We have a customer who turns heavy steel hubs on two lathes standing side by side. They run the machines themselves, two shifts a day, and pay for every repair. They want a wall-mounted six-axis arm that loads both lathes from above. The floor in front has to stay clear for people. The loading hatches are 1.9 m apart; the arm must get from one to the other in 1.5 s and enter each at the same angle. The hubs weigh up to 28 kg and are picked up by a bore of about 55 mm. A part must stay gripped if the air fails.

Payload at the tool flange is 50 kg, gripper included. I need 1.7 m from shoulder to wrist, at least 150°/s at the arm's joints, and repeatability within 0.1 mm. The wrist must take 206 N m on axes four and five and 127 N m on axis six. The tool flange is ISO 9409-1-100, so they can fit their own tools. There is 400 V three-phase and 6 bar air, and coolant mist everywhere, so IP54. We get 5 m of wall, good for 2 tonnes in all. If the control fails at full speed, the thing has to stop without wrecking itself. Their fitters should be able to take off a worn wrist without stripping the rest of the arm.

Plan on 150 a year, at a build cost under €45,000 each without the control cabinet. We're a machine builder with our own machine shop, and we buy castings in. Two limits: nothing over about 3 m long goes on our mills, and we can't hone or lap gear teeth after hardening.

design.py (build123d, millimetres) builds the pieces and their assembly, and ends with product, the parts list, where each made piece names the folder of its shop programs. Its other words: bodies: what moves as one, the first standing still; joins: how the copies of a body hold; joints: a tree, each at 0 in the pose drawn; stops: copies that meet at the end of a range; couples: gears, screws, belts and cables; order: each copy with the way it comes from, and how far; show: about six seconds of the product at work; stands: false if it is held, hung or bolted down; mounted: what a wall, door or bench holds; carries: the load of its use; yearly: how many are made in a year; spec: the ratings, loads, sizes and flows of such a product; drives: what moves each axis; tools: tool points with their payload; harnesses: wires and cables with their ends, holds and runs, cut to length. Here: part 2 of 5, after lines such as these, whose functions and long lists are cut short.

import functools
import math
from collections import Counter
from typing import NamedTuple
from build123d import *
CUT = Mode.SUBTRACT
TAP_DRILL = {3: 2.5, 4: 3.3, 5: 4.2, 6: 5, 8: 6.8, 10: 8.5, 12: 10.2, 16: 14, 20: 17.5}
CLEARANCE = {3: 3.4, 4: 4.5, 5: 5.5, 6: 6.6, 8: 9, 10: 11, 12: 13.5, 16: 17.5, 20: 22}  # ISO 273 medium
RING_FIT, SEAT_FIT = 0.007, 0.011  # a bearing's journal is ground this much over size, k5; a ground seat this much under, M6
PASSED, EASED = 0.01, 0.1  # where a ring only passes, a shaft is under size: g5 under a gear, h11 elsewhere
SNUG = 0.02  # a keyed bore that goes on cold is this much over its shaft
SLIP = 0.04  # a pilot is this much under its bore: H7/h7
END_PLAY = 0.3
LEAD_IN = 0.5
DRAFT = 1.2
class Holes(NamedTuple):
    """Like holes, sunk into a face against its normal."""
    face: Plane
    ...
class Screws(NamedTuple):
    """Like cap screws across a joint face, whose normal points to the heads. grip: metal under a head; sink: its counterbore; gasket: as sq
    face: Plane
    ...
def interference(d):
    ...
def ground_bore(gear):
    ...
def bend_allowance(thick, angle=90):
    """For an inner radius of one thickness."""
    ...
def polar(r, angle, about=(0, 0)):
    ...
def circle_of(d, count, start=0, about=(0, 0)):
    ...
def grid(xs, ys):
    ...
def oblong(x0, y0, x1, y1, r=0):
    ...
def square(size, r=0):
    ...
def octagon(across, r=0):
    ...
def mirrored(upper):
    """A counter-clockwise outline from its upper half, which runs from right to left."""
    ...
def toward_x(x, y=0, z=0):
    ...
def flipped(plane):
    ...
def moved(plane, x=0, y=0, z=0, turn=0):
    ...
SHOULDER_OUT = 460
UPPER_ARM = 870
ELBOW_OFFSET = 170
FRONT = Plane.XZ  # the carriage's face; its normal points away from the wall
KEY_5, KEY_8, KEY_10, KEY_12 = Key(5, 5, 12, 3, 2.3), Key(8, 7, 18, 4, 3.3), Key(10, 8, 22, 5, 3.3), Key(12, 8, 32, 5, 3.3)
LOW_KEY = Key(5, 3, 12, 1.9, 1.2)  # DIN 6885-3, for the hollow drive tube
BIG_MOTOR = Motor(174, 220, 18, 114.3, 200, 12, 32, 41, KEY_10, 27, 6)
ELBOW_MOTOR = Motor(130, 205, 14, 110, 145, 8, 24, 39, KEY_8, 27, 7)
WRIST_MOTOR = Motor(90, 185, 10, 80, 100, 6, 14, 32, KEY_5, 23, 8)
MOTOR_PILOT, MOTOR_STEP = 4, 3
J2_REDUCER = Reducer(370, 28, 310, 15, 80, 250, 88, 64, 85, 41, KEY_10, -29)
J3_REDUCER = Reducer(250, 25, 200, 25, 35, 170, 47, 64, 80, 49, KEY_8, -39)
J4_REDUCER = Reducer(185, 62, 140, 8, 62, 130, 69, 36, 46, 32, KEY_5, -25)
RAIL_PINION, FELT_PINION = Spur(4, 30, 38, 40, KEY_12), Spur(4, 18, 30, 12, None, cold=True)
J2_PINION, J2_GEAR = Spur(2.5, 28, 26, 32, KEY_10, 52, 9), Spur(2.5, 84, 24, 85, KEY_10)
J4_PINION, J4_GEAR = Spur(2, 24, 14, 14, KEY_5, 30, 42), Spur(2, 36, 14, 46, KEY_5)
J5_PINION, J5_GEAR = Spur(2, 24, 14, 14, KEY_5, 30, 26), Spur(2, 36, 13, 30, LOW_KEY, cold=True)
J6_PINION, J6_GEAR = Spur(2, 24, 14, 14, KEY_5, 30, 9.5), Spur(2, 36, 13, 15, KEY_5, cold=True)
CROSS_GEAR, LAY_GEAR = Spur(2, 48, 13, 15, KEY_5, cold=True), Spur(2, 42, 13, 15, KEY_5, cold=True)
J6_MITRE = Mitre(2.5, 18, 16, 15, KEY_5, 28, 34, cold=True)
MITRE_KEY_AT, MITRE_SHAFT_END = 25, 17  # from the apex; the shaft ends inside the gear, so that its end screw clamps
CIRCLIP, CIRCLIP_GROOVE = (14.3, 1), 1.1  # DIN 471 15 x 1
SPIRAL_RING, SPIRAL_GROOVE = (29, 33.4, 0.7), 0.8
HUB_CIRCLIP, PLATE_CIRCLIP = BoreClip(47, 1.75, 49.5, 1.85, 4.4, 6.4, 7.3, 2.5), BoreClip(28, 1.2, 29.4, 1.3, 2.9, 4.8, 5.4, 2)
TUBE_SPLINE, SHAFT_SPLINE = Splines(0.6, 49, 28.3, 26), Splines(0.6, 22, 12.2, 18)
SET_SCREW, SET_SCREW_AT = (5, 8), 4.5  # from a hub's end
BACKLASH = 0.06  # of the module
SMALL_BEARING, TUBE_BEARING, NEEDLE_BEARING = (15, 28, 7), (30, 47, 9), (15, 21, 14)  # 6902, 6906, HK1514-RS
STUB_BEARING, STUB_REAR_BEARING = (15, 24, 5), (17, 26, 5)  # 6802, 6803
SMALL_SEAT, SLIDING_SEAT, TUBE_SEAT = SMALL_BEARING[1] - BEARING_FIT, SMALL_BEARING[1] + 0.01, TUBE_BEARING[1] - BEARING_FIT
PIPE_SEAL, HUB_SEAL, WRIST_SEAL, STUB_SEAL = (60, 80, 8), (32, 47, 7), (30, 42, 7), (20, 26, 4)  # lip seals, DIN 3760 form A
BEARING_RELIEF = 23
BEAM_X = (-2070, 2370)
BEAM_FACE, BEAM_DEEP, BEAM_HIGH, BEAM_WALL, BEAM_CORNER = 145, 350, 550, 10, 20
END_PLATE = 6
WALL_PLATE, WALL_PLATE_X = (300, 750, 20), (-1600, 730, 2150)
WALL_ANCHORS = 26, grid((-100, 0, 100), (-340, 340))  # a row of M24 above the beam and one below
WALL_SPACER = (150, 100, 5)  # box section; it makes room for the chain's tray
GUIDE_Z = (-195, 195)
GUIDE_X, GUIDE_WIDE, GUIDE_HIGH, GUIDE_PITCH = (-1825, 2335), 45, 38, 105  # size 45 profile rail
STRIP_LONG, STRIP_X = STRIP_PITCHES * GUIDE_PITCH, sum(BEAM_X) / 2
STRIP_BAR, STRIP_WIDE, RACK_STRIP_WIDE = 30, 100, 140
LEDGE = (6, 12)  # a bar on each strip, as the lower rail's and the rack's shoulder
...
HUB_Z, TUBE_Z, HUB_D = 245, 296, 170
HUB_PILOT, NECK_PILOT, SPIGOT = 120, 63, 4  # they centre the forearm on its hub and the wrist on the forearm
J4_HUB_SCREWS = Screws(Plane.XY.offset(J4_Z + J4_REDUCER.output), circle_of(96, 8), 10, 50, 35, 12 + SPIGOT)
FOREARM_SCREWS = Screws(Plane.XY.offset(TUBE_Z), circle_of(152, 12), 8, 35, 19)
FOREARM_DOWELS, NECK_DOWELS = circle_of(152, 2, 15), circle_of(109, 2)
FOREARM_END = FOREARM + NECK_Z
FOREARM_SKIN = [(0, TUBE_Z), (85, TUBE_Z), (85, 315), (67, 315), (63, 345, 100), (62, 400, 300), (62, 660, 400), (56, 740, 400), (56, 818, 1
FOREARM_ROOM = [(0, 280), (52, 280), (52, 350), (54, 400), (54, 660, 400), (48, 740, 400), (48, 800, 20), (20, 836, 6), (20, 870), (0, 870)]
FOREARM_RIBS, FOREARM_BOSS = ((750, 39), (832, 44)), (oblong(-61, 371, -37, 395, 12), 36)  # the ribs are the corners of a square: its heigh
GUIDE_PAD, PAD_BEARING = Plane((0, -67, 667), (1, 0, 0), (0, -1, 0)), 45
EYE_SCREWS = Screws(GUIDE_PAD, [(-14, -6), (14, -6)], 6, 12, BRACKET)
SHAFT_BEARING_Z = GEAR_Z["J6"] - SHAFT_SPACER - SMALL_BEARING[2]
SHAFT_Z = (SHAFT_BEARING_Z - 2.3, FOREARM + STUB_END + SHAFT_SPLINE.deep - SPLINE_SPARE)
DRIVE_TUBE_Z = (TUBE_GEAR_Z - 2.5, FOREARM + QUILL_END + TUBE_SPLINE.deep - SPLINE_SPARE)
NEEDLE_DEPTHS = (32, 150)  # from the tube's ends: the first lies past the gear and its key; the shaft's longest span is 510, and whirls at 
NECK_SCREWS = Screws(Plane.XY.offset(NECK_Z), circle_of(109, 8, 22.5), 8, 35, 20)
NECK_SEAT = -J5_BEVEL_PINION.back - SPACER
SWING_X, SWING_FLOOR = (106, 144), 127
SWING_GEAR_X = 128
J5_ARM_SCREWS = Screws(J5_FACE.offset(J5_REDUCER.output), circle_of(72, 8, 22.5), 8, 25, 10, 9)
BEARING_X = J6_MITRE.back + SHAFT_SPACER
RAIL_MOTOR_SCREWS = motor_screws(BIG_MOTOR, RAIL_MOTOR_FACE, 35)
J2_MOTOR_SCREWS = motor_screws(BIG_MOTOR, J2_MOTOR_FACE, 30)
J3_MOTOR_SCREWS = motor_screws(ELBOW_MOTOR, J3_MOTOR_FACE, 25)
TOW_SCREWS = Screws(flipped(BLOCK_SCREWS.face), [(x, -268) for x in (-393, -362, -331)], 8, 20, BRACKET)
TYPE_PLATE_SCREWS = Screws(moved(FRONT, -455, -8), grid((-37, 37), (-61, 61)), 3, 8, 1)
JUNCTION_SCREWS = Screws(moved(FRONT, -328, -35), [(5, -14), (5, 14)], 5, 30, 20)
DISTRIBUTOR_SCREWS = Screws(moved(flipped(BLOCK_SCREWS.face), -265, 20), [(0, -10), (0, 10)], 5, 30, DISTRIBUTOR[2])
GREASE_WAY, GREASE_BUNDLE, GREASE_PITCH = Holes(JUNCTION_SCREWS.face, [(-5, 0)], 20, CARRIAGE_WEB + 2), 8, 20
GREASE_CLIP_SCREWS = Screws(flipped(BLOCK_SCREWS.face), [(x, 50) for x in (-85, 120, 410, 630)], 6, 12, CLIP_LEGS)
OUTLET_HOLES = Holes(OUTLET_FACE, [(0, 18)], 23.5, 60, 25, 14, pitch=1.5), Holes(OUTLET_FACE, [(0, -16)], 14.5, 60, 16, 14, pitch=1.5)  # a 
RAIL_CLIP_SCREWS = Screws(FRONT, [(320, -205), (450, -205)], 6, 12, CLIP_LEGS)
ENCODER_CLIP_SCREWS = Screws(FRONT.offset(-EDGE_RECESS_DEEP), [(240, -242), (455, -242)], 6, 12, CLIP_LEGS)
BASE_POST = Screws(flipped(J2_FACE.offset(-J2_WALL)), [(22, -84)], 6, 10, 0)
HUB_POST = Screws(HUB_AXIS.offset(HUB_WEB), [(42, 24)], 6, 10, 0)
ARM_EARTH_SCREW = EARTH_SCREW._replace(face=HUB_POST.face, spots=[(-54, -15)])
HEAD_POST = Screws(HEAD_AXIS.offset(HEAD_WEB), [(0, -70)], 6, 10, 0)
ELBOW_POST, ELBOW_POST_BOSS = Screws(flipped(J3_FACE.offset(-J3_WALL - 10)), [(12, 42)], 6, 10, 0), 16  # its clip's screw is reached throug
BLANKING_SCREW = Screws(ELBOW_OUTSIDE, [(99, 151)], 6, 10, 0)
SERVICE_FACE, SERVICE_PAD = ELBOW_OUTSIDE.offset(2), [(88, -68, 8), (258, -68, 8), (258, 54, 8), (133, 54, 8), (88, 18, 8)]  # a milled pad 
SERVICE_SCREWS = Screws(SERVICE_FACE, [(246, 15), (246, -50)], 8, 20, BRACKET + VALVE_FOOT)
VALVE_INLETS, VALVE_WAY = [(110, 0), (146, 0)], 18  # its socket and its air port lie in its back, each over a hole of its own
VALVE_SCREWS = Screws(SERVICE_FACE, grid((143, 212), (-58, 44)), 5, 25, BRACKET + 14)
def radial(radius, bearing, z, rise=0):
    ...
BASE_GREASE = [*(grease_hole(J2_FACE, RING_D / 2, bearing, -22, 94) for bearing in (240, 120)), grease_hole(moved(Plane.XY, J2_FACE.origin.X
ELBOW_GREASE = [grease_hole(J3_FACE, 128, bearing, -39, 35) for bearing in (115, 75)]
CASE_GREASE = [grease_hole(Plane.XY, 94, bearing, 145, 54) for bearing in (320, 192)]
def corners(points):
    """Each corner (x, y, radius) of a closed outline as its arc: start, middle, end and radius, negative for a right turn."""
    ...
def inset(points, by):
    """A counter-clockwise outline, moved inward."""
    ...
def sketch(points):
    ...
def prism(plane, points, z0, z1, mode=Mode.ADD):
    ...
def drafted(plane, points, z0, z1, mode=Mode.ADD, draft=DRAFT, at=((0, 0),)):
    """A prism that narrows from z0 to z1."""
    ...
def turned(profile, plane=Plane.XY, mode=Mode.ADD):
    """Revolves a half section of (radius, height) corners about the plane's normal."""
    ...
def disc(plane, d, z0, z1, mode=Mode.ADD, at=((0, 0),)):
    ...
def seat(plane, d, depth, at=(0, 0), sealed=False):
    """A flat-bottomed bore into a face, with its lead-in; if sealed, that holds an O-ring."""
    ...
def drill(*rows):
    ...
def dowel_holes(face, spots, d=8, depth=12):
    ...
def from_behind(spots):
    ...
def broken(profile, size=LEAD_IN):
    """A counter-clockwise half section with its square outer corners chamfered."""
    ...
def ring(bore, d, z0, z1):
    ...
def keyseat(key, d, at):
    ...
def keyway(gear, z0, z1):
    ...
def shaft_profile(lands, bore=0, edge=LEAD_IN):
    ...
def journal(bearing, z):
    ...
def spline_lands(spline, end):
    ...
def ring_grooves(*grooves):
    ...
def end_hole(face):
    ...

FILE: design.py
def section(z, inner, outer, half, r):
    """A flat-sided outline across Z, with round corners; its sides are drafted both ways from y = 0."""
    lean = half * math.tan(math.radians(ARM_DRAFT))
    arcs = [[(*spot, z) for spot in arc[:3]] for arc in corners(mirrored([(outer, 0), (outer - lean, half, r), (inner + lean, half, r), (inner, 0)]))]
    return Wire([edge for arc, following in zip(arcs, arcs[1:] + arcs[:1]) for edge in ([Edge.make_three_point_arc(*arc)] if arc[0] != arc[2] else []) + [Edge.make_line(arc[2], following[0])]])


def even(rows, count=20):
    """Rows at even steps, on curves that pass through the given ones and never overshoot them."""
    steps = [b[0] - a[0] for a, b in zip(rows, rows[1:])]
    rates = [[(v - u) / h for u, v in zip(a, b)] for a, b, h in zip(rows, rows[1:], steps)]
    slopes = [rates[0], *([2 * p * q / (p + q) if p * q > 0 else 0 for p, q in zip(a, b)] for a, b in zip(rates, rates[1:])), rates[-1]]
    out = []
    for i in range(count):
        s, k = i * sum(steps) / (count - 1), 0
        while k < len(steps) - 1 and s > steps[k]:
            s, k = s - steps[k], k + 1
        t, h = s / steps[k], steps[k]
        out.append([(1 + 2 * t) * (1 - t) ** 2 * a + t * (1 - t) ** 2 * h * p + t * t * (3 - 2 * t) * b + t * t * (t - 1) * h * q for a, b, p, q in zip(rows[k], rows[k + 1], slopes[k], slopes[k + 1])])
    return out


def limb(rows, corner, wall=0):
    return Solid.make_loft([section(z, inner + wall, outer - wall, half - wall, corner - wall / 2) for z, inner, outer, half in even(rows)])


# ---- Beam and carriage
BEAM_HOLES = [EARTH_SCREW.tapped(through=BEAM_WALL), Holes(FRONT.offset(-BEAM_FACE), [(1045, -20)], 20, BEAM_WALL + 1)]  # the second takes the pin by which J1 is mastered
BEAM_SECTION = oblong(BEAM_FACE, -BEAM_HIGH / 2, BEAM_FACE + BEAM_DEEP, BEAM_HIGH / 2, BEAM_CORNER)


def make_beam():
    with BuildPart() as beam:
        prism(Plane.YZ, BEAM_SECTION, *BEAM_X)
        prism(Plane.YZ, inset(BEAM_SECTION, BEAM_WALL), *BEAM_X, CUT)
        drill(*BEAM_HOLES)
    return beam.part


class Blank(NamedTuple):
    """A flat laser-cut piece: outline, thickness, round holes as (diameter, spots), windows, tapped holes; bends: the y at which each square flange starts to fold up;
    folds: for the other flanges, outermost first, the ends of the line at which each starts, with the flange on its left, and its angle."""
    outline: list
    thick: float
    holes: list = ()
    windows: list = ()
    tapped: list = ()
    bends: list = ()
    folds: list = ()


def flat_piece(blank):
    with BuildPart() as piece:
        prism(Plane.XY, blank.outline, 0, blank.thick)
        for d, spots in blank.holes:
            disc(Plane.XY, d, 0, blank.thick, CUT, spots)
        for window in blank.windows:
            prism(Plane.XY, window, 0, blank.thick, CUT)
        drill(*blank.tapped)
    return piece.part


def folded_piece(blank):
    flat, bend = flat_piece(blank), bend_allowance(blank.thick)
    with BuildPart() as piece:
        add(flat)
        for y in blank.bends:
            way = round(math.copysign(1, y))
            hinge = Axis((0, y, 2 * blank.thick), (way, 0, 0))
            split(bisect_by=Plane((0, y, 0), z_dir=(0, -way, 0)))
            revolve(piece.faces().sort_by(Axis((0, 0, 0), (0, way, 0)))[-1], hinge, 90)
            add(flat.split(Plane((0, y + way * bend, 0), z_dir=(0, way, 0))).translate((0, -way * bend, 0)).rotate(hinge, 90))
        for start, end, angle in blank.folds:
            root = Plane(start, Vector(end) - Vector(start), (0, 0, 1))
            hinge, bend = Axis((*start, (2 if angle > 0 else -1) * blank.thick), root.x_dir * angle), bend_allowance(blank.thick, angle)
            beyond, flange = (split(piece.part, Plane(start, z_dir=root.y_dir).offset(by), mode=Mode.PRIVATE).solids().sort_by_distance(root.origin)[0] for by in (0, bend))
            add(beyond, mode=CUT)
            revolve(Plane(start, root.x_dir, -root.y_dir) * sketch(oblong(0, 0, math.dist(start, end), blank.thick)), hinge, abs(angle))
            add(flange.translate(root.y_dir * -bend).rotate(hinge, abs(angle)))
    return piece.part


def lid(outline, screws):
    return Blank(outline, screws.grip, [(CLEARANCE[screws.m], screws.spots)])


END_PLATE_BLANK = Blank(inset(BEAM_SECTION, 5), END_PLATE, [(20, [(BEAM_FACE + BEAM_DEEP / 2, 0)])])
WALL_PLATE_BLANK = Blank(oblong(-WALL_PLATE[0] / 2, -WALL_PLATE[1] / 2, WALL_PLATE[0] / 2, WALL_PLATE[1] / 2, 15), WALL_PLATE[2], [WALL_ANCHORS])
SPACER_SECTION, SPACER_Z = oblong(-WALL_SPACER[0] / 2, 0, WALL_SPACER[0] / 2, WALL_SPACER[1], 12), (BEAM_CORNER - BEAM_HIGH / 2, BEAM_HIGH / 2 - BEAM_CORNER)


def make_end_plate():
    return flat_piece(END_PLATE_BLANK)


def make_wall_plate():
    return flat_piece(WALL_PLATE_BLANK)


def make_wall_spacer():
    with BuildPart() as spacer:
        prism(Plane.XY, SPACER_SECTION, *SPACER_Z)
        prism(Plane.XY, inset(SPACER_SECTION, WALL_SPACER[2]), *SPACER_Z, CUT)
    return spacer.part


# A strip's sizes are from its rail's middle. The lower rail stands on a shoulder; the upper one has none, and is gauged parallel to it
# before its screws are tightened. The rack's back bears under a shoulder.
STRIP_HOLES = GUIDE_SCREWS._replace(spots=grid(STRIP_SPOTS, [0])).tapped()
SWITCH_HOLES = SWITCH_SCREWS.tapped(moved(SWITCH_FACE, STRIP_X, 0, GUIDE_Z[0]))
RACK_SEAT_FACE, RACK_BACK = moved(RACK_SCREWS.face, -STRIP_X, -GUIDE_Z[1]), RACK_Z - RAIL_PINION.module + RACK_SIZE - GUIDE_Z[1]
RACK_SEAT_HOLES = [RACK_SCREWS.tapped(RACK_SEAT_FACE), dowel_holes(RACK_SEAT_FACE, [RACK_DOWEL], depth=14)]
LOWER_SEATS = [(-GUIDE_WIDE / 2, GUIDE_WIDE / 2 + SEAT_ROOM)]
UPPER_SEATS = [(-GUIDE_WIDE / 2 - SEAT_ROOM, GUIDE_WIDE / 2 + SEAT_ROOM), (RACK_BACK - RACK_SIZE - SEAT_ROOM, RACK_BACK)]


def seated_strip(wide, seats):
    prism(Plane.YZ, oblong(STRIP_TOP, STRIP_WIDE / 2 - wide, BEAM_FACE, STRIP_WIDE / 2), -STRIP_LONG / 2, STRIP_LONG / 2)
    for z0, z1 in seats:
        prism(Plane.YZ, oblong(STRIP_TOP, z0, STRIP_FACE, z1), -STRIP_LONG / 2, STRIP_LONG / 2, CUT)
    drill(STRIP_HOLES)


def make_guide_strip():
    with BuildPart() as strip:
        seated_strip(STRIP_WIDE, LOWER_SEATS)
        drill(SWITCH_HOLES)
    return strip.part


def make_rack_strip():
    with BuildPart() as strip:
        seated_strip(RACK_STRIP_WIDE, UPPER_SEATS)
        drill(*RACK_SEAT_HOLES)
    return strip.part


def make_ledge():
    with BuildPart() as ledge:
        prism(Plane.YZ, oblong(STRIP_TOP - LEDGE[0], SEAT_STOCK - LEDGE[1], STRIP_TOP, 0), -STRIP_LONG / 2, STRIP_LONG / 2)
    return ledge.part


def guide_section(play=0):
    half, top = GUIDE_WIDE / 2 + play, STRIP_FACE - GUIDE_HIGH - play
    return mirrored([(STRIP_FACE, half), (top + 27, half), (top + 22, half - 5), (top + 16, half - 5), (top + 11, half), (top + 3, half), (top, half - 3)])


def make_guide_rail():
    with BuildPart() as rail:
        prism(Plane.YZ, guide_section(), *GUIDE_X)
        drill(GUIDE_SCREWS._replace(spots=[(x, 0) for x, z in GUIDE_SCREWS.spots if z > 0]).cleared())
    return rail.part


BLOCK_HOLES = Holes(BLOCK_SCREWS.face, BLOCK_SPOTS, 10.2, 22, 12, 20)


def make_runner_block():
    with BuildPart() as block:
        prism(BLOCK_SCREWS.face, oblong(-52, -60, 52, 60, 2), -18, 0)
        prism(BLOCK_SCREWS.face, oblong(-70, -43, 70, 43, 3), -48, -1)
        prism(Plane.YZ, guide_section(0.05), -71, 71, CUT)
        drill(BLOCK_HOLES)
    return block.part


RACK_FACE = moved(FRONT, -RACK_X, -RACK_Z)
RACK_HOLES = [RACK_SCREWS.cleared(RACK_FACE), dowel_holes(RACK_FACE.offset(RACK_SIZE), [RACK_DOWEL], depth=RACK_SIZE + 2)]


def make_rack():
    m, slope = RAIL_PINION.module, math.tan(math.radians(20))
    mouth, root = RACK_PITCH / 4 + m * slope, RACK_PITCH / 4 - 1.25 * m * slope
    with BuildPart() as rack:
        with BuildSketch(FRONT):
            add(sketch(oblong(0, -m, RACK_LONG, RACK_SIZE - m)))
            with Locations(*[(k * RACK_PITCH, 0) for k in range(RACK_TEETH + 1)]):
                Polygon((-mouth, -m), (mouth, -m), (root, 1.25 * m), (-root, 1.25 * m), align=None, mode=CUT)
        extrude(amount=RACK_SIZE)
        drill(*RACK_HOLES)
    return rack.part


STOP_HOLES = STOP_SCREWS._replace(spots=STOP_SPOTS).cleared(FRONT)
BUFFER_FACE, BUFFER_HOLE = toward_x(STOP[0] / 2, BUFFER_Y - STOP_FACE), BUFFER[0] + 0.5
STOP_PAD_Z = (GUIDE_Z[0] + STRIP_WIDE / 2 + 0.5, GUIDE_Z[1] + STRIP_WIDE / 2 - RACK_STRIP_WIDE - 0.5)
STOP_PAD_BLANK = Blank(oblong(STOP_PAD_X[0], STOP_PAD_Z[0], STOP_PAD_X[1], STOP_PAD_Z[1], 10), STOP_PAD,
                       tapped=[STOP_SCREWS._replace(spots=STOP_SPOTS).tapped(moved(Plane.XY, 0, STOP_Z, STOP_PAD), STOP_PAD)])


def make_stop_pad():
    return flat_piece(STOP_PAD_BLANK)


def make_stop_block():
    with BuildPart() as block:
        prism(Plane.XY, oblong(-STOP[0] / 2, -STOP[1], STOP[0] / 2, 0), -STOP[2] / 2, STOP[2] / 2)
        disc(BUFFER_FACE, BUFFER_HOLE, -STOP[0], 0, CUT)
        drill(STOP_HOLES)
    return block.part


def make_buffer():
    (d, long), nose, button = BUFFER, BUFFER_NUT[1] + 5, BUFFER_OUT - 25
    with BuildPart() as buffer:
        turned(broken(ring(0, d, nose - long, nose), 2))
        disc(Plane.XY, 20, nose, button)
        turned([(0, button), (24, button), (24, BUFFER_OUT, 3), (0, BUFFER_OUT)])
    return buffer.part


def make_buffer_nut():
    d, thick = BUFFER_NUT
    with BuildPart() as nut:
        turned(broken(ring(BUFFER[0], d, 0, thick)))
        with PolarLocations(d / 2, 4, 45):
            Box(5, 7, 2 * thick, mode=CUT)
    return nut.part


STRIKER_HOLES = [STRIKER_SCREWS._replace(spots=STRIKER_SPOTS).cleared(flipped(FRONT)), dowel_holes(FRONT, STRIKER_PINS, 12, 22)]


def make_striker():
    with BuildPart() as striker:
        prism(Plane.XY, oblong(-STRIKER[0] / 2, 0, STRIKER[0] / 2, STRIKER[1]), *STRIKER_Z)
        drill(*STRIKER_HOLES)
    return striker.part


def carriage_casting(stock=0):
    plan = oblong(CARRIAGE_X[0], -CARRIAGE_HALF - 4, CARRIAGE_X[1], CARRIAGE_HALF, 10)
    with BuildPart() as casting:
        for side in (4, -CARRIAGE_THICK - 4):
            drafted(FRONT, plan, -CARRIAGE_WEB, side)
            drafted(FRONT, square(GEARBOX_PILOT - 10, GEARBOX_PILOT / 2 - 5), -CARRIAGE_WEB, side, CUT, -2, [PINION_AT])
        drafted(FRONT, oblong(-POCKET[0] / 2, -POCKET[1] / 2, POCKET[0] / 2, POCKET[1] / 2, 7), 4, -POCKET_DEEP, CUT, 4, BLOCK_SCREWS.spots)
        for pocket in BACK_POCKETS:
            drafted(FRONT, pocket, -CARRIAGE_THICK - 4, -CARRIAGE_WEB, CUT, 4)
        prism(FRONT, oblong(-1000, -CARRIAGE_HALF - 2 * stock, 1000, 400), -CARRIAGE_THICK - stock, stock, Mode.INTERSECT)
    return casting.part


SPARE_HOLES = Screws(FRONT, [(395, -107), (630, -153), (685, -108), (826, -118), *grid((778, 826), (-81, -26))], 10, 12, 0).tapped()
CARRIAGE_HOLES = [BLOCK_SCREWS.cleared(), STRIKER_SCREWS.tapped(), FOOT_SCREWS.tapped(), GEARBOX_SCREWS.tapped(), dowel_holes(FRONT, FOOT_DOWELS, 12, 22),
                  dowel_holes(STRIKER_SCREWS.face, STRIKER_DOWELS, 12, 22), dowel_holes(STRIKER_SCREWS.face, from_behind(BLOCK_DOWELS)),
                  *(row.tapped() for row in (TOW_SCREWS, JUNCTION_SCREWS, DISTRIBUTOR_SCREWS, FELT_AXLE, RAIL_CLIP_SCREWS, ENCODER_CLIP_SCREWS, GREASE_CLIP_SCREWS, TYPE_PLATE_SCREWS)), GREASE_WAY, SPARE_HOLES]
GEARBOX_SLOT = oblong(-GEARBOX_PILOT / 2, -GEARBOX_PILOT / 2 - MESH_PLAY, GEARBOX_PILOT / 2, GEARBOX_PILOT / 2 + MESH_PLAY, GEARBOX_PILOT / 2)


def make_carriage():
    with BuildPart() as carriage:
        add(carriage_casting())
        prism(moved(FRONT, *PINION_AT), GEARBOX_SLOT, -CARRIAGE_THICK, 0, CUT)
        drafted(FRONT, inset(GEARBOX_SLOT, -LEAD_IN), 0, -2 * LEAD_IN, CUT, 45, [PINION_AT])
        for x0, x1 in EDGE_RECESSES:
            prism(FRONT, oblong(x0, -CARRIAGE_HALF - 20, x1, EDGE_RECESS_Z, 10), -EDGE_RECESS_DEEP, 0, CUT)
        drill(*CARRIAGE_HOLES)
    return carriage.part


GEARBOX_HOLES = RAIL_MOTOR_SCREWS.tapped(flipped(Plane.XY.offset(-GEARBOX_LONG)))


def make_gearbox_case():
    with BuildPart() as case:
        turned([(0, -165), (72, -165), (72, -120), (80, -112), (80, -16), (118, -16, 3), (118, 0), ((GEARBOX_PILOT - SLIP) / 2, 0), ((GEARBOX_PILOT - SLIP) / 2, 50), (45, 60), (45, PINION_Y - 7), (0, PINION_Y - 7)])
        prism(Plane.XY, square(BIG_MOTOR.frame, 20), -GEARBOX_LONG, -165)
        disc(Plane.XY, 50.1, -GEARBOX_LONG, PINION_Y, CUT)
        disc(Plane.XY, GEARBOX_SHAFT + 0.1, -140.1, PINION_Y, CUT)
        disc(Plane.XY, BIG_MOTOR.pilot, -GEARBOX_LONG, 5 - GEARBOX_LONG, CUT)
        disc(Plane.XY, CLEARANCE[10], -16, 0, CUT, circle_of(GEARBOX_CIRCLE, 8, 22.5))
        drill(GEARBOX_HOLES)
    return case.part


def make_gearbox_output():
    with BuildPart() as shaft:
        turned(broken([(0, -140), (GEARBOX_SHAFT / 2, -140), (GEARBOX_SHAFT / 2, PINION_Y), (RAIL_PINION.bore / 2, PINION_Y), (RAIL_PINION.bore / 2, PINION_Y + RAIL_PINION.face), (0, PINION_Y + RAIL_PINION.face)]))
        keyseat(KEY_12, RAIL_PINION.bore, PINION_Y + RAIL_PINION.face / 2)
    return shaft.part


def make_gearbox_input():
    with BuildPart() as sun:
        disc(Plane.XY, 50, 6 - GEARBOX_LONG, -140.2)
        disc(Plane.XY, BIG_MOTOR.shaft + SNUG, -GEARBOX_LONG, BIG_MOTOR.reach - GEARBOX_LONG, CUT)
        keyway(J2_PINION, -GEARBOX_LONG, BIG_MOTOR.reach - GEARBOX_LONG)
    return sun.part


# ---- Servo motors and cycloidal reducers, as bought
def sockets(motor):
    """The mouths of a motor's power and encoder sockets."""
    if motor is WRIST_MOTOR:
        return Plane((0, -35, -motor.length), (1, 0, 0), (0, 0, -1)), Plane((0, 0, -motor.length), (1, 0, 0), (0, 0, -1))
    return Plane((0, motor.frame / 2 + 10, -0.5 * motor.length), (1, 0, 0), (0, 1, 0)), Plane((0, 0.26 * motor.frame + 10, -0.93 * motor.length), (1, 0, 0), (0, 1, 0))


def make_stator(motor):
    with BuildPart() as stator:
        prism(Plane.XY, square(motor.frame, motor.frame / (6 if motor is ELBOW_MOTOR else 9)), -motor.flange, 0)
        prism(Plane.XY, octagon(motor.frame - 2, 8), -0.6 * motor.length, -motor.flange)
        disc(Plane.XY, motor.pilot - SLIP, 0, MOTOR_PILOT)
        disc(Plane.XY, 0.55 * motor.frame + 1, -0.6 * motor.length, -motor.flange, CUT)
        disc(Plane.XY, motor.shaft + MOTOR_STEP + 0.06, -motor.flange, MOTOR_PILOT, CUT)
        disc(Plane.XY, CLEARANCE[motor.m], -motor.flange, 0, CUT, circle_of(motor.circle, 4, 45))
        if motor is not WRIST_MOTOR:
            prism(sockets(motor)[0], square(30, 4), -12, 0)
    return stator.part


def make_rotor(motor):
    with BuildPart() as rotor:
        disc(Plane.XY, motor.shaft, -0.9 * motor.length, motor.reach)
        disc(Plane.XY, motor.shaft + MOTOR_STEP, -motor.flange - 1, motor.shoulder)
        disc(Plane.XY, 0.55 * motor.frame, 0.2 - 0.6 * motor.length, -motor.flange - 0.2)
        keyseat(motor.key, motor.shaft, motor.key_at)
    return rotor.part


def make_brake(motor):
    with BuildPart() as brake:
        prism(Plane.XY, octagon(motor.frame - 4, 8), -0.78 * motor.length, -0.6 * motor.length)
        disc(Plane.XY, motor.shaft + 0.06, -motor.length, 0, CUT)
    return brake.part


def make_encoder(motor):
    back, boss = -motor.length, 0.26 * motor.frame
    with BuildPart() as encoder:
        drafted(Plane.XY, octagon(motor.frame - 4, 14), 0.78 * back, 0.86 * back, draft=12)
        turned([(0, back), (boss, back, 5), (boss + 2, 0.86 * back), (0, 0.86 * back)])
        disc(Plane.XY, motor.shaft + 1, 0.91 * back, 0, CUT)
        prism(sockets(motor)[motor is not WRIST_MOTOR], oblong(-11, -8, 11, 8, 2), -27, 0)
    return encoder.part


def make_reducer_case(unit, screws):
    pilot, floor = (unit.pilot - SLIP) / 2, 6 if unit.bore == 0 else 4 - unit.pilot_depth
    mouth = 26 if unit.bore == 0 else unit.sleeve / 2 + 0.05
    barrel = [(pilot, unit.flange), (pilot, unit.barrel)] if unit.barrel > unit.flange else []
    with BuildPart() as case:
        turned(broken([(mouth, -unit.pilot_depth), (pilot, -unit.pilot_depth), (pilot, 0), (unit.d / 2, 0), (unit.d / 2, unit.flange), *barrel,
                       (unit.output_d / 2 + 0.03, unit.barrel), (unit.output_d / 2 + 0.03, floor), (mouth, floor)]))
        drill(screws.cleared(Plane.XY))
    return case.part


def make_reducer_output(unit, screws):
    floor = 6.1 if unit.bore == 0 else 4.1 - unit.pilot_depth
    with BuildPart() as carrier:
        turned(broken(ring(unit.bore, unit.output_d - SLIP, floor, unit.output)))
        disc(Plane.XY, unit.sleeve + 10.1, floor, 20.1, CUT)
        if unit.bore > PIPE_SEAL[0]:
            disc(Plane.XY, PIPE_FLANGE[0], unit.output - PIPE_FLANGE[1], unit.output, CUT)
        if unit.bore == 0:
            disc(Plane.XY, 50, unit.output - 4, unit.output, CUT)
        drill(screws.tapped(Plane.XY.offset(unit.output)))
    return carrier.part


def make_reducer_input(unit):
    bore, d, shoulder = unit.gear_seat
    with BuildPart() as shaft:
        turned(broken(ring(bore, d, -unit.reach, 20)))
        turned(ring(bore, unit.sleeve, shoulder, 20))
        turned(broken(ring(bore, unit.sleeve + 10, max(shoulder, 4.1 - unit.pilot_depth), 20)))
        keyseat(unit.key, d, unit.key_at)
        if not bore:
            drill(end_hole(flipped(Plane.XY.offset(-unit.reach))))
    return shaft.part


# ---- Gears
def set_screw_hole(gear):
    m, wall = SET_SCREW[0], (gear.hub_d - gear.bore) / 2
    return Holes(Plane((0, gear.hub_d / 2, gear.set_at), (1, 0, 0), (0, 1, 0)), [(0, 0)], TAP_DRILL[m], wall + 4, m, wall + 2)


def spur_blank(gear):
    tip, bore = gear.module * (gear.teeth / 2 + 1), ground_bore(gear) / 2
    hub = [(gear.hub_d / 2, -gear.hub), (gear.hub_d / 2, 0)] if gear.hub else []
    return broken([(bore, -gear.hub), *hub, (tip, 0), (tip, gear.face), (bore, gear.face)])


def half_tooth(module, teeth, r):
    """Half the angle that a 20 degree involute tooth takes up at radius r, in degrees."""
    involute = lambda a: math.tan(a) - a
    pressure = math.acos(min(1, module * teeth / 2 * math.cos(math.radians(20)) / r))
    return math.degrees((math.pi / 2 - BACKLASH / 2) / teeth + involute(math.radians(20)) - involute(pressure))


def tooth_gap(gear):
    pitch = gear.module * gear.teeth / 2
    root, past = pitch - 1.25 * gear.module, pitch + 1.1 * gear.module
    foot = max(root, pitch * math.cos(math.radians(20)))
    flank = [polar(r, half_tooth(gear.module, gear.teeth, r) - 180 / gear.teeth) for r in (foot + (past - foot) * f for f in (0, 0.1, 0.3, 0.6, 1))]
    heel = [polar(root, half_tooth(gear.module, gear.teeth, root) - 180 / gear.teeth)] if foot > root else []
    with BuildSketch(mode=Mode.PRIVATE) as gap:
        with BuildLine():
            Spline(flank)
            Spline(from_behind(flank))
            Polyline(flank[0], *heel, *from_behind(heel + flank[:1]))
            Polyline(flank[-1], (past + gear.module, 0), *from_behind(flank[-1:]))
        make_face()
    return gap.sketch.face()


def tooth_gaps(gear, z0, z1):
    with BuildSketch(Plane.XY.offset(z0), mode=Mode.PRIVATE) as gaps, PolarLocations(0, gear.teeth, 180 / gear.teeth):
        add(tooth_gap(gear))
    extrude(gaps.sketch, amount=z1 - z0, dir=(0, 0, 1), mode=CUT)


def make_spur(gear):
    with BuildPart() as wheel:
        turned(spur_blank(gear))
        tooth_gaps(gear, 0, gear.face)
        if gear.key:
            keyway(gear, -gear.hub, gear.face)
        if gear.set_at:
            drill(set_screw_hole(gear))
    return wheel.part


def back_cone(gear, h):
    """Radius and height of the heel, h above the pitch cone."""
    pitch = gear.module * gear.teeth / 2
    return pitch + h / math.sqrt(2), pitch - h / math.sqrt(2)


def toe_scale(gear):
    return gear.front / back_cone(gear, gear.module)[1]


def mitre_blank(gear):
    tip, rim, bore = back_cone(gear, gear.module), back_cone(gear, -1.5 * gear.module)[1] + 1, ground_bore(gear) / 2
    return broken([(bore, gear.front), (toe_scale(gear) * tip[0], gear.front), tip, (tip[0], rim), (gear.hub_d / 2, rim), (gear.hub_d / 2, gear.back), (bore, gear.back)])


def mitre_gap(gear, heights=(-1.25, -0.6, 0, 0.55, 1.15)):
    """One flank of a tooth gap at the heel, from root to tip, as (half width, height above the pitch cone): Tredgold's involute."""
    teeth = gear.teeth * math.sqrt(2)
    cone = gear.module * teeth / 2
    spots = [polar(r, 180 / teeth - half_tooth(gear.module, teeth, r)) for r in (cone + f * gear.module for f in heights)]
    return [(y + 0.04, x - cone) for x, y in spots]


def make_mitre(gear):
    flank = [(back_cone(gear, h)[0], w, back_cone(gear, h)[1]) for w, h in mitre_gap(gear)]
    sides = [[[Vector(x, side * y, z) * f for x, y, z in flank[::side]] for side in (1, -1)] for f in (0.5, 1.25)]
    with BuildPart() as gap:
        add(Solid.make_loft([Wire([Edge.make_spline(a), Edge.make_line(a[-1], b[0]), Edge.make_spline(b), Edge.make_line(b[-1], a[0])]) for a, b in sides], ruled=True))
    with BuildPart() as wheel:
        turned(mitre_blank(gear))
        with PolarLocations(0, gear.teeth, 180 / gear.teeth):
            add(gap.part, mode=CUT)
        keyway(gear, 0, gear.back)
        if gear.set_at:
            drill(set_screw_hole(gear))
    return wheel.part

# ---- Base
def base_block(wall=0):
    """The faceted body; with a wall, the room inside it."""
    with BuildPart() as block:
        drafted(Plane.XY, [(x, y, 8) for x, y, _ in inset(BASE_PLAN, wall)], 0, BASE_HALF - wall)
        for a, b, c in BASE_FACETS:
            normal = (Vector(b) - Vector(a)).cross(Vector(c) - Vector(a))
            split(bisect_by=Plane(a, z_dir=normal * math.copysign(1, normal.Z)).offset(-wall), keep=Keep.BOTTOM)
        mirror(about=Plane.XY)
    return block.part


RING_PAD = mirrored([(232, 104, 12), (160, 120, 0), (100, 100, 0)])
BASE_WINDOW = oblong(-250, -140, 85, 140, 50)


@functools.cache
def base_skin():
    with BuildPart() as feet:
        prism(FRONT, FOOT_PLAN, 0, FOOT + 2)
        prism(Plane.YZ, mirrored([(1, 280), (4 - FOOT, 280), (-FOOT - 2, 0)]), -400, 200, Mode.INTERSECT)
    with BuildPart() as skin:
        add(base_block())
        add(feet.part)
        turned([(0, -50), (140, -50), (RING_D / 2, -34, 10), (RING_D / 2, 0), (0, 0)], J2_FACE)
        prism(J2_FACE, RING_PAD, -20, 0)
        drafted(moved(Plane.XY, 0, -SHOULDER_OUT), RING_EAR[0], 12 - RING_D / 2, -RING_EAR[1], draft=3)
        prism(COVER_FACE, COVER_PLAN, -16, 0)
        drafted(PANEL_FACE, inset(PANEL_PLAN, -1), -10, 0)
        disc(OUTLET_FACE, 60, -45, 0)
        prism(OUTLET_FACE, [(-30, 0), (30, 0), (33, -OUTLET_FACE.origin.Z), (-33, -OUTLET_FACE.origin.Z)], -45, 0)
    return skin.part


@functools.cache
def base_room():
    with BuildPart() as mouth:
        prism(COVER_FACE, inset(COVER_PLAN, COVER_RIM), -30, 10)
        prism(J2_FACE, square(800), -J2_WALL, 50, CUT)
    with BuildPart() as room:
        add(base_block(BASE_WALL))
        disc(J2_FACE, 250, -J2_WALL, 0, CUT)
        disc(J2_FACE, 370, -40, 0, CUT)
        prism(J2_FACE, oblong(-60, -92, 231, 92, 20), -J2_WALL, 0, CUT)
        prism(COVER_FACE, inset(COVER_PLAN, -20), -22, 0, CUT)
        prism(PANEL_FACE, inset(PANEL_PLAN, -4), -24, 0, CUT)
        prism(PANEL_FACE, inset(PANEL_PLAN, PANEL_RIM), -30, 10)
        prism(FRONT, BASE_WINDOW, -10, 40)
        add(mouth.part)
    return room.part


RING_HOLES = [Holes(J2_FACE, J2_CASE_SCREWS.spots[6:11], TAP_DRILL[12], 45), Holes(J2_FACE, circle_of(386, 18)[7:12], 6, 42),
              Holes(J2_FACE, [(0, -RING_EAR_HOLE)], TAP_DRILL[20], 42, 20, 38)]  # the last takes a lifting eye
BASE_HOLES = [*(row.tapped() for row in (J2_CASE_SCREWS, BUMPER_SCREWS, STOP_FOOT_SCREWS, COVER_SCREWS, PANEL_SCREWS, BASE_POST)), J2_MOTOR_SCREWS.tapped(through=J2_WALL - J2_CHAMBER[1]), JACK_HOLES, TOE_HOLES,
              dowel_holes(flipped(FRONT), from_behind(FOOT_DOWELS), 12, 22), dowel_holes(J2_FACE, STOP_FOOT_DOWELS, 12, 22), *RING_HOLES, *OUTLET_HOLES, *BASE_GREASE]


def make_base():
    with BuildPart() as base:
        add(base_skin())
        add(base_room(), mode=CUT)
        prism(COVER_FACE, inset(COVER_PLAN, -2), 0, 12, CUT)
        seat(J2_FACE, J2_REDUCER.pilot, J2_REDUCER.pilot_depth + 1, sealed=True)
        disc(J2_FACE, J2_CHAMBER[0], -J2_CHAMBER[1], 0, CUT)
        seat(J2_FACE.offset(-J2_CHAMBER[1]), PIPE_SEAL[1], PIPE_SEAL[2] + 0.5)
        disc(J2_FACE, J2_REDUCER.bore, -J2_WALL - 1, 0, CUT)
        seat(flipped(J2_MOTOR_FACE), BIG_MOTOR.pilot, MOTOR_PILOT + 1, sealed=True)
        disc(J2_MOTOR_FACE, J2_POCKET[0], 0, J2_POCKET[1], CUT)
        drill(FOOT_SCREWS.cleared(), *BASE_HOLES)
    return base.part


SHOULDER_STOP_HOLES = [BUMPER_SCREWS.cleared(Plane.XY), STOP_FOOT_SCREWS.cleared(Plane.XY), dowel_holes(Plane.XY.offset(STOP_FOOT_HIGH), STOP_FOOT_DOWELS, 12, STOP_FOOT_HIGH + 2)]


def make_shoulder_stop():
    with BuildPart() as stop:
        prism(Plane.XY, STOP_FOOT, 0, STOP_FOOT_HIGH)
        disc(Plane.XY, BUMPER[0], STOP_FOOT_HIGH, BUMPER_SCREWS.grip, at=BUMPER_SCREWS.spots)
        drill(*SHOULDER_STOP_HOLES)
    return stop.part


def cover_wedge(wall=0):
    (u0, u1), (u2, u3), high, half = COVER_WEDGE
    below = COVER_THICK + 12 if wall else 1
    foot = (u0 - below * (u2 - u0) / (high - COVER_THICK), u1 + below * (u1 - u3) / (high - COVER_THICK))
    side = inset([(foot[0], COVER_THICK - below, 0), (foot[1], COVER_THICK - below, 0), (u3, high, 14), (u2, high, 14)], wall)
    with BuildPart() as wedge:
        prism(Plane.XZ, side, -half - 5, half + 5)
        prism(Plane.YZ, [(wall - half - 1, -20), (half + 1 - wall, -20), (half - 8 - wall, high + 5), (wall + 8 - half, high + 5)], -300, 300, Mode.INTERSECT)
        fillet([e for e in wedge.edges() if abs(e.center().Y) > half / 2 and e.center().Z > 30], 8 - wall / 2)
    return wedge.part


def cover_casting(stock=0):
    with BuildPart() as casting:
        drafted(Plane.XY, COVER_PLAN, -3, COVER_THICK, draft=3)
        add(cover_wedge())
        add(cover_wedge(COVER_WALL), mode=CUT)
        split(bisect_by=Plane.XY.offset(-stock))
    return casting.part


COVER_HOLES = COVER_SCREWS.cleared(Plane.XY)._replace(sink_d=SPOT_FACE[0])


def make_shoulder_cover():
    with BuildPart() as cover:
        add(cover_casting())
        drill(COVER_HOLES)
    return cover.part


def pipe_profile(long):
    r, (d, thick), (nose, cone) = PIPE_SEAL[0] / 2, PIPE_FLANGE, PIPE_NOSE
    return broken([(PIPE_BORE / 2, -long), (nose / 2, -long), (r, cone - long), (r, -thick), ((d + interference(d)) / 2, -thick), ((d + interference(d)) / 2, 0), (PIPE_BORE / 2, 0)])


J2_PIPE, J3_PIPE = pipe_profile(J2_REDUCER.output + J2_WALL), pipe_profile(J3_REDUCER.output + J3_WALL)


def make_turned(profile):
    with BuildPart() as piece:
        turned(profile)
    return piece.part


# ---- Upper arm
def stop_lugs():
    (front, rear), heel = (polar(LUG_RADIUS, face) for face in STOP_LUGS), polar(LUG_RADIUS, LUG_BACK)
    lean = LUG_RADIUS * math.tan(math.radians(DRAFT))
    with BuildPart() as lugs:
        prism(Plane.YZ, [(0, 0), (*rear, 2), (0, heel[1] + 2.5), (*heel, 6), (*front, 2)], 0, LUG_SIDE + 10)
        prism(Plane.XY, mirrored([(LUG_SIDE + lean, 0), (LUG_SIDE, LUG_RADIUS), (2 + lean, LUG_RADIUS), (2, 0)]), 20, LUG_RADIUS, Mode.INTERSECT)
    return lugs.part


def arm_bosses():
    (_, low, _), _, (half, high, _), _ = ARM_PAD
    with BuildPart() as pad:
        add(limb(ARM_ROWS, ARM_CORNER, -ARM_PAD_HIGH))
        prism(Plane.YZ, [(0, low - 1.5), (half, low, 8), (half, high, 8), (0, high + 1.5), (-half, high, 8), (-half, low, 8)], 100, 180, Mode.INTERSECT)
    low, high = ARM_TOOTH_Z
    with BuildPart() as tooth:
        prism(Plane.XY, ARM_TOOTH, low - 5, high + 5)
        prism(Plane.YZ, [(0, low - 2.5), (100, low), (100, high), (0, high + 2.5), (-100, high), (-100, low)], 0, 180, Mode.INTERSECT)
    return pad.part, tooth.part


def head_lug():
    face, reach, inner, outer = HEAD_LUG
    tip = polar(reach, face)
    with BuildPart() as lug:
        prism(HEAD_AXIS, [(0, 0), (*tip, 3), (tip[0] + 8, tip[1] - 32, 8), (-60, -150), (0, -152)], inner - 5, outer + 5)
        drafted(Plane.XZ, oblong(inner, UPPER_ARM - 160, outer, UPPER_ARM + 10), 0, reach, Mode.INTERSECT)
    return lug.part


@functools.cache
def arm_skin():
    with BuildPart() as skin:
        add(limb(ARM_ROWS, ARM_CORNER))
        turned(HUB_SKIN, moved(HUB_AXIS, turn=-90))
        turned(HEAD_SKIN, moved(HEAD_AXIS, turn=90))
        add([stop_lugs(), head_lug(), *arm_bosses()])
    return skin.part


@functools.cache
def arm_room():
    with BuildPart() as room:
        add(limb(ARM_ROWS, ARM_CORNER, ARM_WALL))
        disc(HUB_AXIS, 280, 0, 300, CUT)
        disc(HEAD_AXIS, 194, 0, 300, CUT)
        turned(HUB_ROOM, moved(HUB_AXIS, turn=-90))
        turned(HEAD_ROOM, moved(HEAD_AXIS, turn=90))
    return room.part


ARM_HOLES = [J2_ARM_SCREWS.cleared(), J3_ARM_SCREWS.cleared(), HUB_CAP_SCREWS.tapped(), HEAD_CAP_SCREWS.tapped(), HUB_POST.tapped(), HEAD_POST.tapped(), ARM_EARTH_SCREW.tapped(),
             Holes(flipped(toward_x(129)), from_behind(ARM_PAD_HOLES), TAP_DRILL[8], 11.5, 8, 10)]


def make_upper_arm():
    with BuildPart() as arm:
        add(arm_skin())
        add(arm_room(), mode=CUT)
        disc(HUB_AXIS, HUB_SKIRT[0], 0, HUB_SKIRT[1], CUT)
        seat(flipped(HUB_AXIS.offset(HUB_SKIRT[1])), J2_REDUCER.output_d, HUB_SEAT - HUB_SKIRT[1])
        seat(flipped(HEAD_AXIS.offset(HEAD_FACE)), J3_REDUCER.output_d, HEAD_SEAT - HEAD_FACE)
        disc(HUB_AXIS, PIPE_BORE, HUB_SEAT - 1, HUB_WEB + 1, CUT)
        disc(HEAD_AXIS, PIPE_BORE, HEAD_SEAT - 1, HEAD_WEB + 1, CUT)
        drill(*ARM_HOLES)
    return arm.part


HUB_CAP_SKIN = [(0, 0), (129, 0), (128.8, 6), (124, 6), (119, 55, 11), (0, 55)]
HUB_CAP_ROOM, HUB_CAP_WALL = [(0, -4), (116, -4), (112, 49, 6), (0, 49)], 6
HUB_CAP_FLUTE = 18  # in the cap's side, over each screw
HEAD_CAP_BLANK = lid(square(204, 102), HEAD_CAP_SCREWS)


def cap_skin(stock=0):
    with BuildPart() as skin:
        turned([(r, z or -stock, *blend) for r, z, *blend in HUB_CAP_SKIN], moved(Plane.XY, turn=30))
        drafted(Plane.XY, square(HUB_CAP_FLUTE, HUB_CAP_FLUTE / 2), HUB_CAP_SCREWS.grip, 60, CUT, -2, HUB_CAP_SCREWS.spots)
    return skin.part


def cap_room():
    boss = HUB_CAP_FLUTE + 2 * HUB_CAP_WALL
    with BuildPart() as room:
        turned(HUB_CAP_ROOM, moved(Plane.XY, turn=30))
        drafted(Plane.XY, square(boss, boss / 2), -5, 60, CUT, -2, HUB_CAP_SCREWS.spots)
    return room.part


def make_shoulder_cap():
    with BuildPart() as cap:
        add(cap_skin())
        add(cap_room(), mode=CUT)
        drill(HUB_CAP_SCREWS.cleared(Plane.XY))
    return cap.part


def make_elbow_cap():
    return flat_piece(HEAD_CAP_BLANK)


# ---- Elbow
MOUTH_FACE = Plane((0, ELBOW_OFFSET, PLATE_Z))


@functools.cache
def elbow_skin():
    with BuildPart() as pod:
        drafted(Plane.YZ, POD_SIDE, 15 - ELBOW_HALF, POD_X)
    with BuildPart() as skin:
        drafted(Plane.YZ, ELBOW_SIDE, 0, ELBOW_HALF)
        fillet(skin.faces().sort_by(Axis.X)[-1].edges(), 7)
        mirror(about=Plane.YZ)
        add(pod.part)
        drafted(SERVICE_FACE, SERVICE_PAD, -3, 0, draft=5)
        turned([(0, 0), (129, 0), (127, J3_FACE.origin.X), (0, J3_FACE.origin.X)], Plane.YZ)
        prism(MOUTH_FACE, CASE_PLAN, -14, 0)
        prism(HATCH_FACE, HATCH_PLAN, -12, 0)
    return skin.part


@functools.cache
def elbow_room():
    with BuildPart() as room:
        drafted(Plane.YZ, inset(ELBOW_SIDE, ELBOW_WALL), 0, ELBOW_HALF - ELBOW_WALL)
        mirror(about=Plane.YZ)
        turned([(0, 3 - J3_WALL), (104, 3 - J3_WALL, 6), (104, -34, 6), (139, -30, 6), (139, 30), (0, 30)], J3_FACE, CUT)
        prism(J3_MOTOR_FACE, oblong(-160, -68, 68, 68, 16), 0, 22, CUT)
        disc(J3_MOTOR_FACE, 84, 0, 90, CUT)
        prism(Plane.YZ, ELBOW_STOP_BOSS, ELBOW_HALF - ELBOW_STOP_SHANK[1] - 8, ELBOW_HALF, CUT)
        prism(MOUTH_FACE, inset(CASE_PLAN, -2), -26, 0, CUT)
        prism(HATCH_FACE, inset(HATCH_PLAN, -2), -22, 0, CUT)
        prism(MOUTH_FACE, MOTOR_WINDOW, -30, 10)
        prism(HATCH_FACE, inset(HATCH_PLAN, HATCH_RIM), -26, 10)
        prism(Plane.YZ, inset(POD_SIDE, POD_RIM), POD_X - 10, -90)
        prism(Plane.YZ, inset(POD_SIDE, ELBOW_WALL + 0.5), POD_X + 18, -90)
        drafted(ELBOW_POST.face, square(ELBOW_POST_BOSS, ELBOW_POST_BOSS / 2), -14, 0, CUT, 3, ELBOW_POST.spots)
        prism(J3_MOTOR_FACE, MOTOR_WAY, POD_X - 10 - J3_MOTOR_FACE.origin.X, -100)
    return room.part


PAD_WALL = ELBOW_WALL - ELBOW_HALF - SERVICE_FACE.origin.X
ELBOW_HOLES = [SERVICE_SCREWS.tapped(through=PAD_WALL), VALVE_SCREWS.tapped(through=PAD_WALL), BLANKING_SCREW.tapped(through=ELBOW_WALL), J3_MOTOR_SCREWS.tapped(), ELBOW_POST.tapped(), *ELBOW_GREASE,
               Holes(SERVICE_FACE, VALVE_INLETS, VALVE_WAY, PAD_WALL + 1), Holes(radial(ELBOW_SIDE[0][0], 90, 78), [(-46, 0), (46, 0)], 6.8, 11, 8, 9)]  # the last are for a user's fittings


def make_elbow_housing():
    with BuildPart() as housing:
        add(elbow_skin())
        add(elbow_room(), mode=CUT)
        disc(J3_FACE, J3_RECESS, 0, 30, CUT)
        prism(MOUTH_FACE, inset(CASE_PLAN, -2), 0, 40, CUT)
        seat(J3_FACE, J3_REDUCER.pilot, J3_REDUCER.pilot_depth + 1, sealed=True)
        disc(J3_FACE, J3_CHAMBER[0], -J3_CHAMBER[1], 0, CUT)
        seat(J3_FACE.offset(-J3_CHAMBER[1]), PIPE_SEAL[1], PIPE_SEAL[2] + 0.5)
        disc(J3_FACE, J3_REDUCER.bore, -J3_WALL - 1, 0, CUT)
        seat(flipped(J3_MOTOR_FACE), ELBOW_MOTOR.pilot, MOTOR_PILOT + 1, sealed=True)
        disc(J3_MOTOR_FACE, J3_POCKET[0], 0, J3_POCKET[1], CUT)
        seat(ELBOW_STOP_FACE, ELBOW_STOP_SHANK[0], ELBOW_STOP_SHANK[1] + 1)
        drill(J3_CASE_SCREWS.tapped(), POD_SCREWS.tapped(), CASE_SCREWS.tapped(MOUTH_FACE), dowel_holes(MOUTH_FACE, CASE_DOWELS), HATCH_SCREWS.tapped(), *ELBOW_HOLES)
    return housing.part


def stop_pin():
    (d, long), nose = ELBOW_STOP_SHANK, ELBOW_STOP_COLLAR + BUMPER[2]
    shank = (d + interference(2 * d)) / 2
    return broken([(0, -long), (shank, -long), (shank, 0), (BUMPER[0] / 2, 0), (BUMPER[0] / 2, nose), (0, nose)], 1)


ELBOW_STOP = stop_pin()
POD_BLANK = lid([(y, -z, r) for y, z, r in inset(POD_SIDE, 1.5)[::-1]], POD_SCREWS)
HATCH_BLANK = lid(HATCH_PLAN, HATCH_SCREWS)


def make_pod_cover():
    return flat_piece(POD_BLANK)


def make_hatch_cover():
    return flat_piece(HATCH_BLANK)


def bore_groove(clip, face):
    return clip.groove, face, face + clip.slot


PLATE_FACE, PLATE_FLOOR = Plane.XY.offset(CASE_Z), SHAFT_Z[0] - LEAD_IN
PLATE_GROOVE = bore_groove(PLATE_CIRCLIP, SHAFT_BEARING_Z + SMALL_BEARING[2])
PLATE_HOLES = [CASE_SCREWS._replace(grip=CASE_Z - PLATE_Z).cleared(), dowel_holes(PLATE_FACE, CASE_DOWELS, depth=17), WRIST_MOTOR_SCREWS.tapped(through=CASE_Z - PLATE_Z)]


def make_motor_plate():
    with BuildPart() as plate:
        prism(Plane.XY, CASE_PLAN, PLATE_Z, CASE_Z)
        for spot in from_behind(MOTOR_SPOTS.values()):
            seat(WRIST_MOTOR_SCREWS.face, WRIST_MOTOR.pilot, CASE_Z - PLATE_Z, spot, sealed=True)
        seat(PLATE_FACE, SMALL_SEAT, CASE_Z - SHAFT_BEARING_Z)
        disc(Plane.XY, BEARING_RELIEF, PLATE_FLOOR, CASE_Z, CUT)
        disc(Plane.XY, *PLATE_GROOVE, CUT)
        drill(*PLATE_HOLES)
    return plate.part


def gear_case_casting(stock=0):
    top = CASE_Z + CASE_FLANGE
    with BuildPart() as casting:
        drafted(Plane.XY, CASE_PLAN, CASE_Z - 3, top, draft=3)
        turned([(0, top - 1), (97, top - 1), (97, top), (94.5, top + 3, 3), (93, J4_Z + 3), (0, J4_Z + 3)])
        prism(Plane.XY, square(400), CASE_Z - stock, J4_Z + stock, Mode.INTERSECT)
    return casting.part


GEAR_CASE_HOLES = [J4_CASE_SCREWS.tapped(), Holes(flipped(PLATE_FACE), from_behind(CASE_SCREWS.spots), CLEARANCE[8], CASE_FLANGE + 2), dowel_holes(flipped(PLATE_FACE), from_behind(CASE_DOWELS)), *CASE_GREASE]
CASE_SPOT_FACES = CASE_SCREWS._replace(sink=5).cleared()


def make_gear_case():
    with BuildPart() as case:
        add(gear_case_casting())
        seat(J4_CASE_SCREWS.face, J4_REDUCER.pilot, J4_REDUCER.pilot_depth + 1, sealed=True)
        disc(Plane.XY, GEAR_POCKET, CASE_Z, J4_Z, CUT)
        for axis, spot in MOTOR_SPOTS.items():
            disc(Plane.XY, PINION_POCKET, CASE_Z, GEAR_Z[axis] + J4_GEAR.face + 2, CUT, [spot])
        drill(*GEAR_CASE_HOLES, CASE_SPOT_FACES)
    return case.part


# ---- Forearm
HUB_BEARING_Z, HUB_SEAL_Z = 274, TUBE_Z + SPIGOT - LEAD_IN
HUB_GROOVE = bore_groove(HUB_CIRCLIP, HUB_BEARING_Z + TUBE_BEARING[2])
J4_HUB = broken([(21, HUB_Z + 4), (J4_REDUCER.output_d / 2, HUB_Z + 4), (J4_REDUCER.output_d / 2, HUB_Z), (HUB_D / 2 - 3, HUB_Z), (HUB_D / 2, HUB_Z + 12), (HUB_D / 2, TUBE_Z),
                 ((HUB_PILOT - SLIP) / 2, TUBE_Z), ((HUB_PILOT - SLIP) / 2, TUBE_Z + SPIGOT), (TUBE_SEAT / 2, TUBE_Z + SPIGOT), (TUBE_SEAT / 2, HUB_BEARING_Z), (21, HUB_BEARING_Z)])
J4_HUB_HOLES = [J4_HUB_SCREWS.cleared(), FOREARM_SCREWS.tapped(), dowel_holes(FOREARM_SCREWS.face, FOREARM_DOWELS)]


def make_forearm_hub():
    with BuildPart() as hub:
        turned(J4_HUB)
        disc(Plane.XY, *HUB_GROOVE, CUT)
        drill(*J4_HUB_HOLES)
    return hub.part


def forearm_skin():
    with BuildPart() as skin:
        turned(FOREARM_SKIN)
        drafted(GUIDE_PAD, oblong(-30, -28, 30, 28, 8), -24, 0, draft=5)
        loft([Plane.XY.offset(z) * sketch(mirrored([(half + 2, 0), (half, half), (-half, half), (-half - 2, 0)])) for z, half in FOREARM_RIBS])
        drafted(Plane.XZ, FOREARM_BOSS[0], 0, FOREARM_BOSS[1])
    return skin.part


def forearm_room():
    with BuildPart() as room:
        turned(FOREARM_ROOM)
        drafted(GUIDE_PAD, oblong(-30, -24, 30, 14, 8), 0, -24, CUT, 5)
    return room.part


FOREARM_END_FACE, NECK_HOLES_DEEP = Plane.XY.offset(FOREARM_END), 36  # the wrist's screw holes come out at the flange's back
FOREARM_HOLES = [FOREARM_SCREWS.cleared(flipped(FOREARM_SCREWS.face.offset(FOREARM_SCREWS.grip))), NECK_SCREWS.tapped(FOREARM_END_FACE)._replace(depth=NECK_HOLES_DEEP), EYE_SCREWS.tapped(),
                 dowel_holes(flipped(FOREARM_SCREWS.face), from_behind(FOREARM_DOWELS)), dowel_holes(moved(FOREARM_END_FACE, turn=-PAD_BEARING), NECK_DOWELS)]


def make_forearm():
    with BuildPart() as forearm:
        add(forearm_skin())
        add(forearm_room(), mode=CUT)
        seat(flipped(FOREARM_SCREWS.face), HUB_PILOT, SPIGOT + END_PLAY)
        seat(FOREARM_END_FACE, NECK_PILOT, SPIGOT + END_PLAY)
        drill(*FOREARM_HOLES)
    return forearm.part


def circlip_groove(face, side=1, d=CIRCLIP[0], wide=CIRCLIP_GROOVE):
    """Its diameter and its ends, on that side of a gear's or a bearing's face."""
    return d, *sorted((face, face + side * wide))


# The tube takes its bearing and its gear from the motor's end, the bearing against a shoulder; its seal comes last, from the other end,
# clear over the splines and up a cone. Rings hold both long shafts' bearings both ways, on the shaft and in the housing
TUBE_D, TUBE_BORE, SHAFT_D = TUBE_BEARING[0], 20, SMALL_BEARING[0]
TUBE_KEY, SHAFT_KEY = TUBE_GEAR_Z + J5_GEAR.face / 2, GEAR_Z["J6"] + J6_GEAR.face / 2
TUBE_TIP, SHAFT_TIP = spline_lands(TUBE_SPLINE, DRIVE_TUBE_Z[1]), spline_lands(SHAFT_SPLINE, SHAFT_Z[1])
TUBE_LANDS = [(TUBE_D - PASSED, DRIVE_TUBE_Z[0], GEAR_Z["J4"]), (TUBE_D - EASED, GEAR_Z["J4"] + 1, HUB_BEARING_Z - 4), (TUBE_D + RING_FIT, HUB_BEARING_Z - 3, HUB_GROOVE[1]),
              (HUB_SEAL[0] - EASED, HUB_GROOVE[1], TUBE_TIP[0][1] - 6), *TUBE_TIP]
SHAFT_LANDS = [(SHAFT_D + RING_FIT, SHAFT_Z[0], PLATE_GROOVE[1]), (SHAFT_D, PLATE_GROOVE[1] + 1, SHAFT_TIP[0][1] - 5), *SHAFT_TIP]
TUBE_ENDS = flipped(Plane.XY.offset(DRIVE_TUBE_Z[0])), Plane.XY.offset(DRIVE_TUBE_Z[1])
NEEDLE_SEATS = [*(dowel_holes(face, [(0, 0)], NEEDLE_BEARING[1] - 0.02, deep) for face, deep in zip(TUBE_ENDS, NEEDLE_DEPTHS)),  # N6
                *(Holes(face, [(0, 0)], NEEDLE_BEARING[1] + 0.5, deep - NEEDLE_BEARING[2] - 1) for face, deep in zip(TUBE_ENDS, NEEDLE_DEPTHS))]
TUBE_GROOVES = [circlip_groove(face, side, SPIRAL_RING[0], SPIRAL_GROOVE) for face, side in ((HUB_BEARING_Z, -1), (TUBE_GEAR_Z + J5_GEAR.face, 1), (TUBE_GEAR_Z, -1))]
SHAFT_GROOVES = [circlip_groove(GEAR_Z["J6"] + J6_GEAR.face), circlip_groove(SHAFT_BEARING_Z, -1)]
DRIVE_TUBE, DRIVE_SHAFT = shaft_profile(TUBE_LANDS, TUBE_BORE, 0.3), shaft_profile(SHAFT_LANDS, 0, 0.3)


def make_drive_tube():
    with BuildPart() as tube:
        turned(DRIVE_TUBE)
        drill(*NEEDLE_SEATS)
        ring_grooves(*TUBE_GROOVES)
        keyseat(LOW_KEY, TUBE_D, TUBE_KEY)
        tooth_gaps(TUBE_SPLINE, DRIVE_TUBE_Z[1] - TUBE_SPLINE.deep, DRIVE_TUBE_Z[1])
    return tube.part


def keyed_shaft(profile, keys, grooves=()):
    turned(profile)
    for at in keys:
        keyseat(KEY_5, SHAFT_D, at)
    ring_grooves(*grooves)


COLLAR_D, CROSS_BEARING_X, LAY_BEARING_X = 18, J5_ARM_SCREWS.face.origin.X, SWING_X[0] - SMALL_BEARING[2]
CROSS_LANDS = [journal(SMALL_BEARING, -BEARING_X - SMALL_BEARING[2]), (SHAFT_D - PASSED, 1 - BEARING_X, -J6_MITRE.front), (COLLAR_D, -J6_MITRE.front, CROSS_BEARING_X),
               journal(SMALL_BEARING, CROSS_BEARING_X), (SHAFT_D - PASSED, CROSS_BEARING_X + SMALL_BEARING[2] + 1, SWING_X[1])]

LAY_LANDS = [(SHAFT_D - PASSED, MITRE_SHAFT_END, BEARING_X - 1), journal(SMALL_BEARING, BEARING_X), (COLLAR_D, BEARING_X + SMALL_BEARING[2], LAY_BEARING_X),
             journal(SMALL_BEARING, LAY_BEARING_X), (SHAFT_D - PASSED, SWING_X[0] + 1, SWING_X[1])]
CROSS_KEYS, LAY_KEYS = ((side * MITRE_KEY_AT, SWING_GEAR_X + CROSS_GEAR.face / 2) for side in (-1, 1))
SWING_GROOVES = [circlip_groove(SWING_GEAR_X, -1), circlip_groove(SWING_GEAR_X + CROSS_GEAR.face)]
LAY_END_HOLE, STUB_END_HOLE = end_hole(flipped(Plane.XY.offset(MITRE_SHAFT_END))), end_hole(Plane.XY.offset(-MITRE_SHAFT_END))
STUB_SEATS = (-BEARING_X - STUB_BEARING[2], -175)  # the rear faces of its bearings
# One seal runs on the quill and one inside it, on the stub: together they shut the wrist's grease off from the forearm
QUILL_SEAT = NECK_SEAT - TUBE_BEARING[2]
WRIST_SEAL_Z, STUB_SEAL_Z = QUILL_SEAT - WRIST_SEAL[2] - 1, STUB_SEATS[1] - STUB_SEAL[2] - 1
QUILL_D, STUB_D = 35, STUB_SEAL[0]
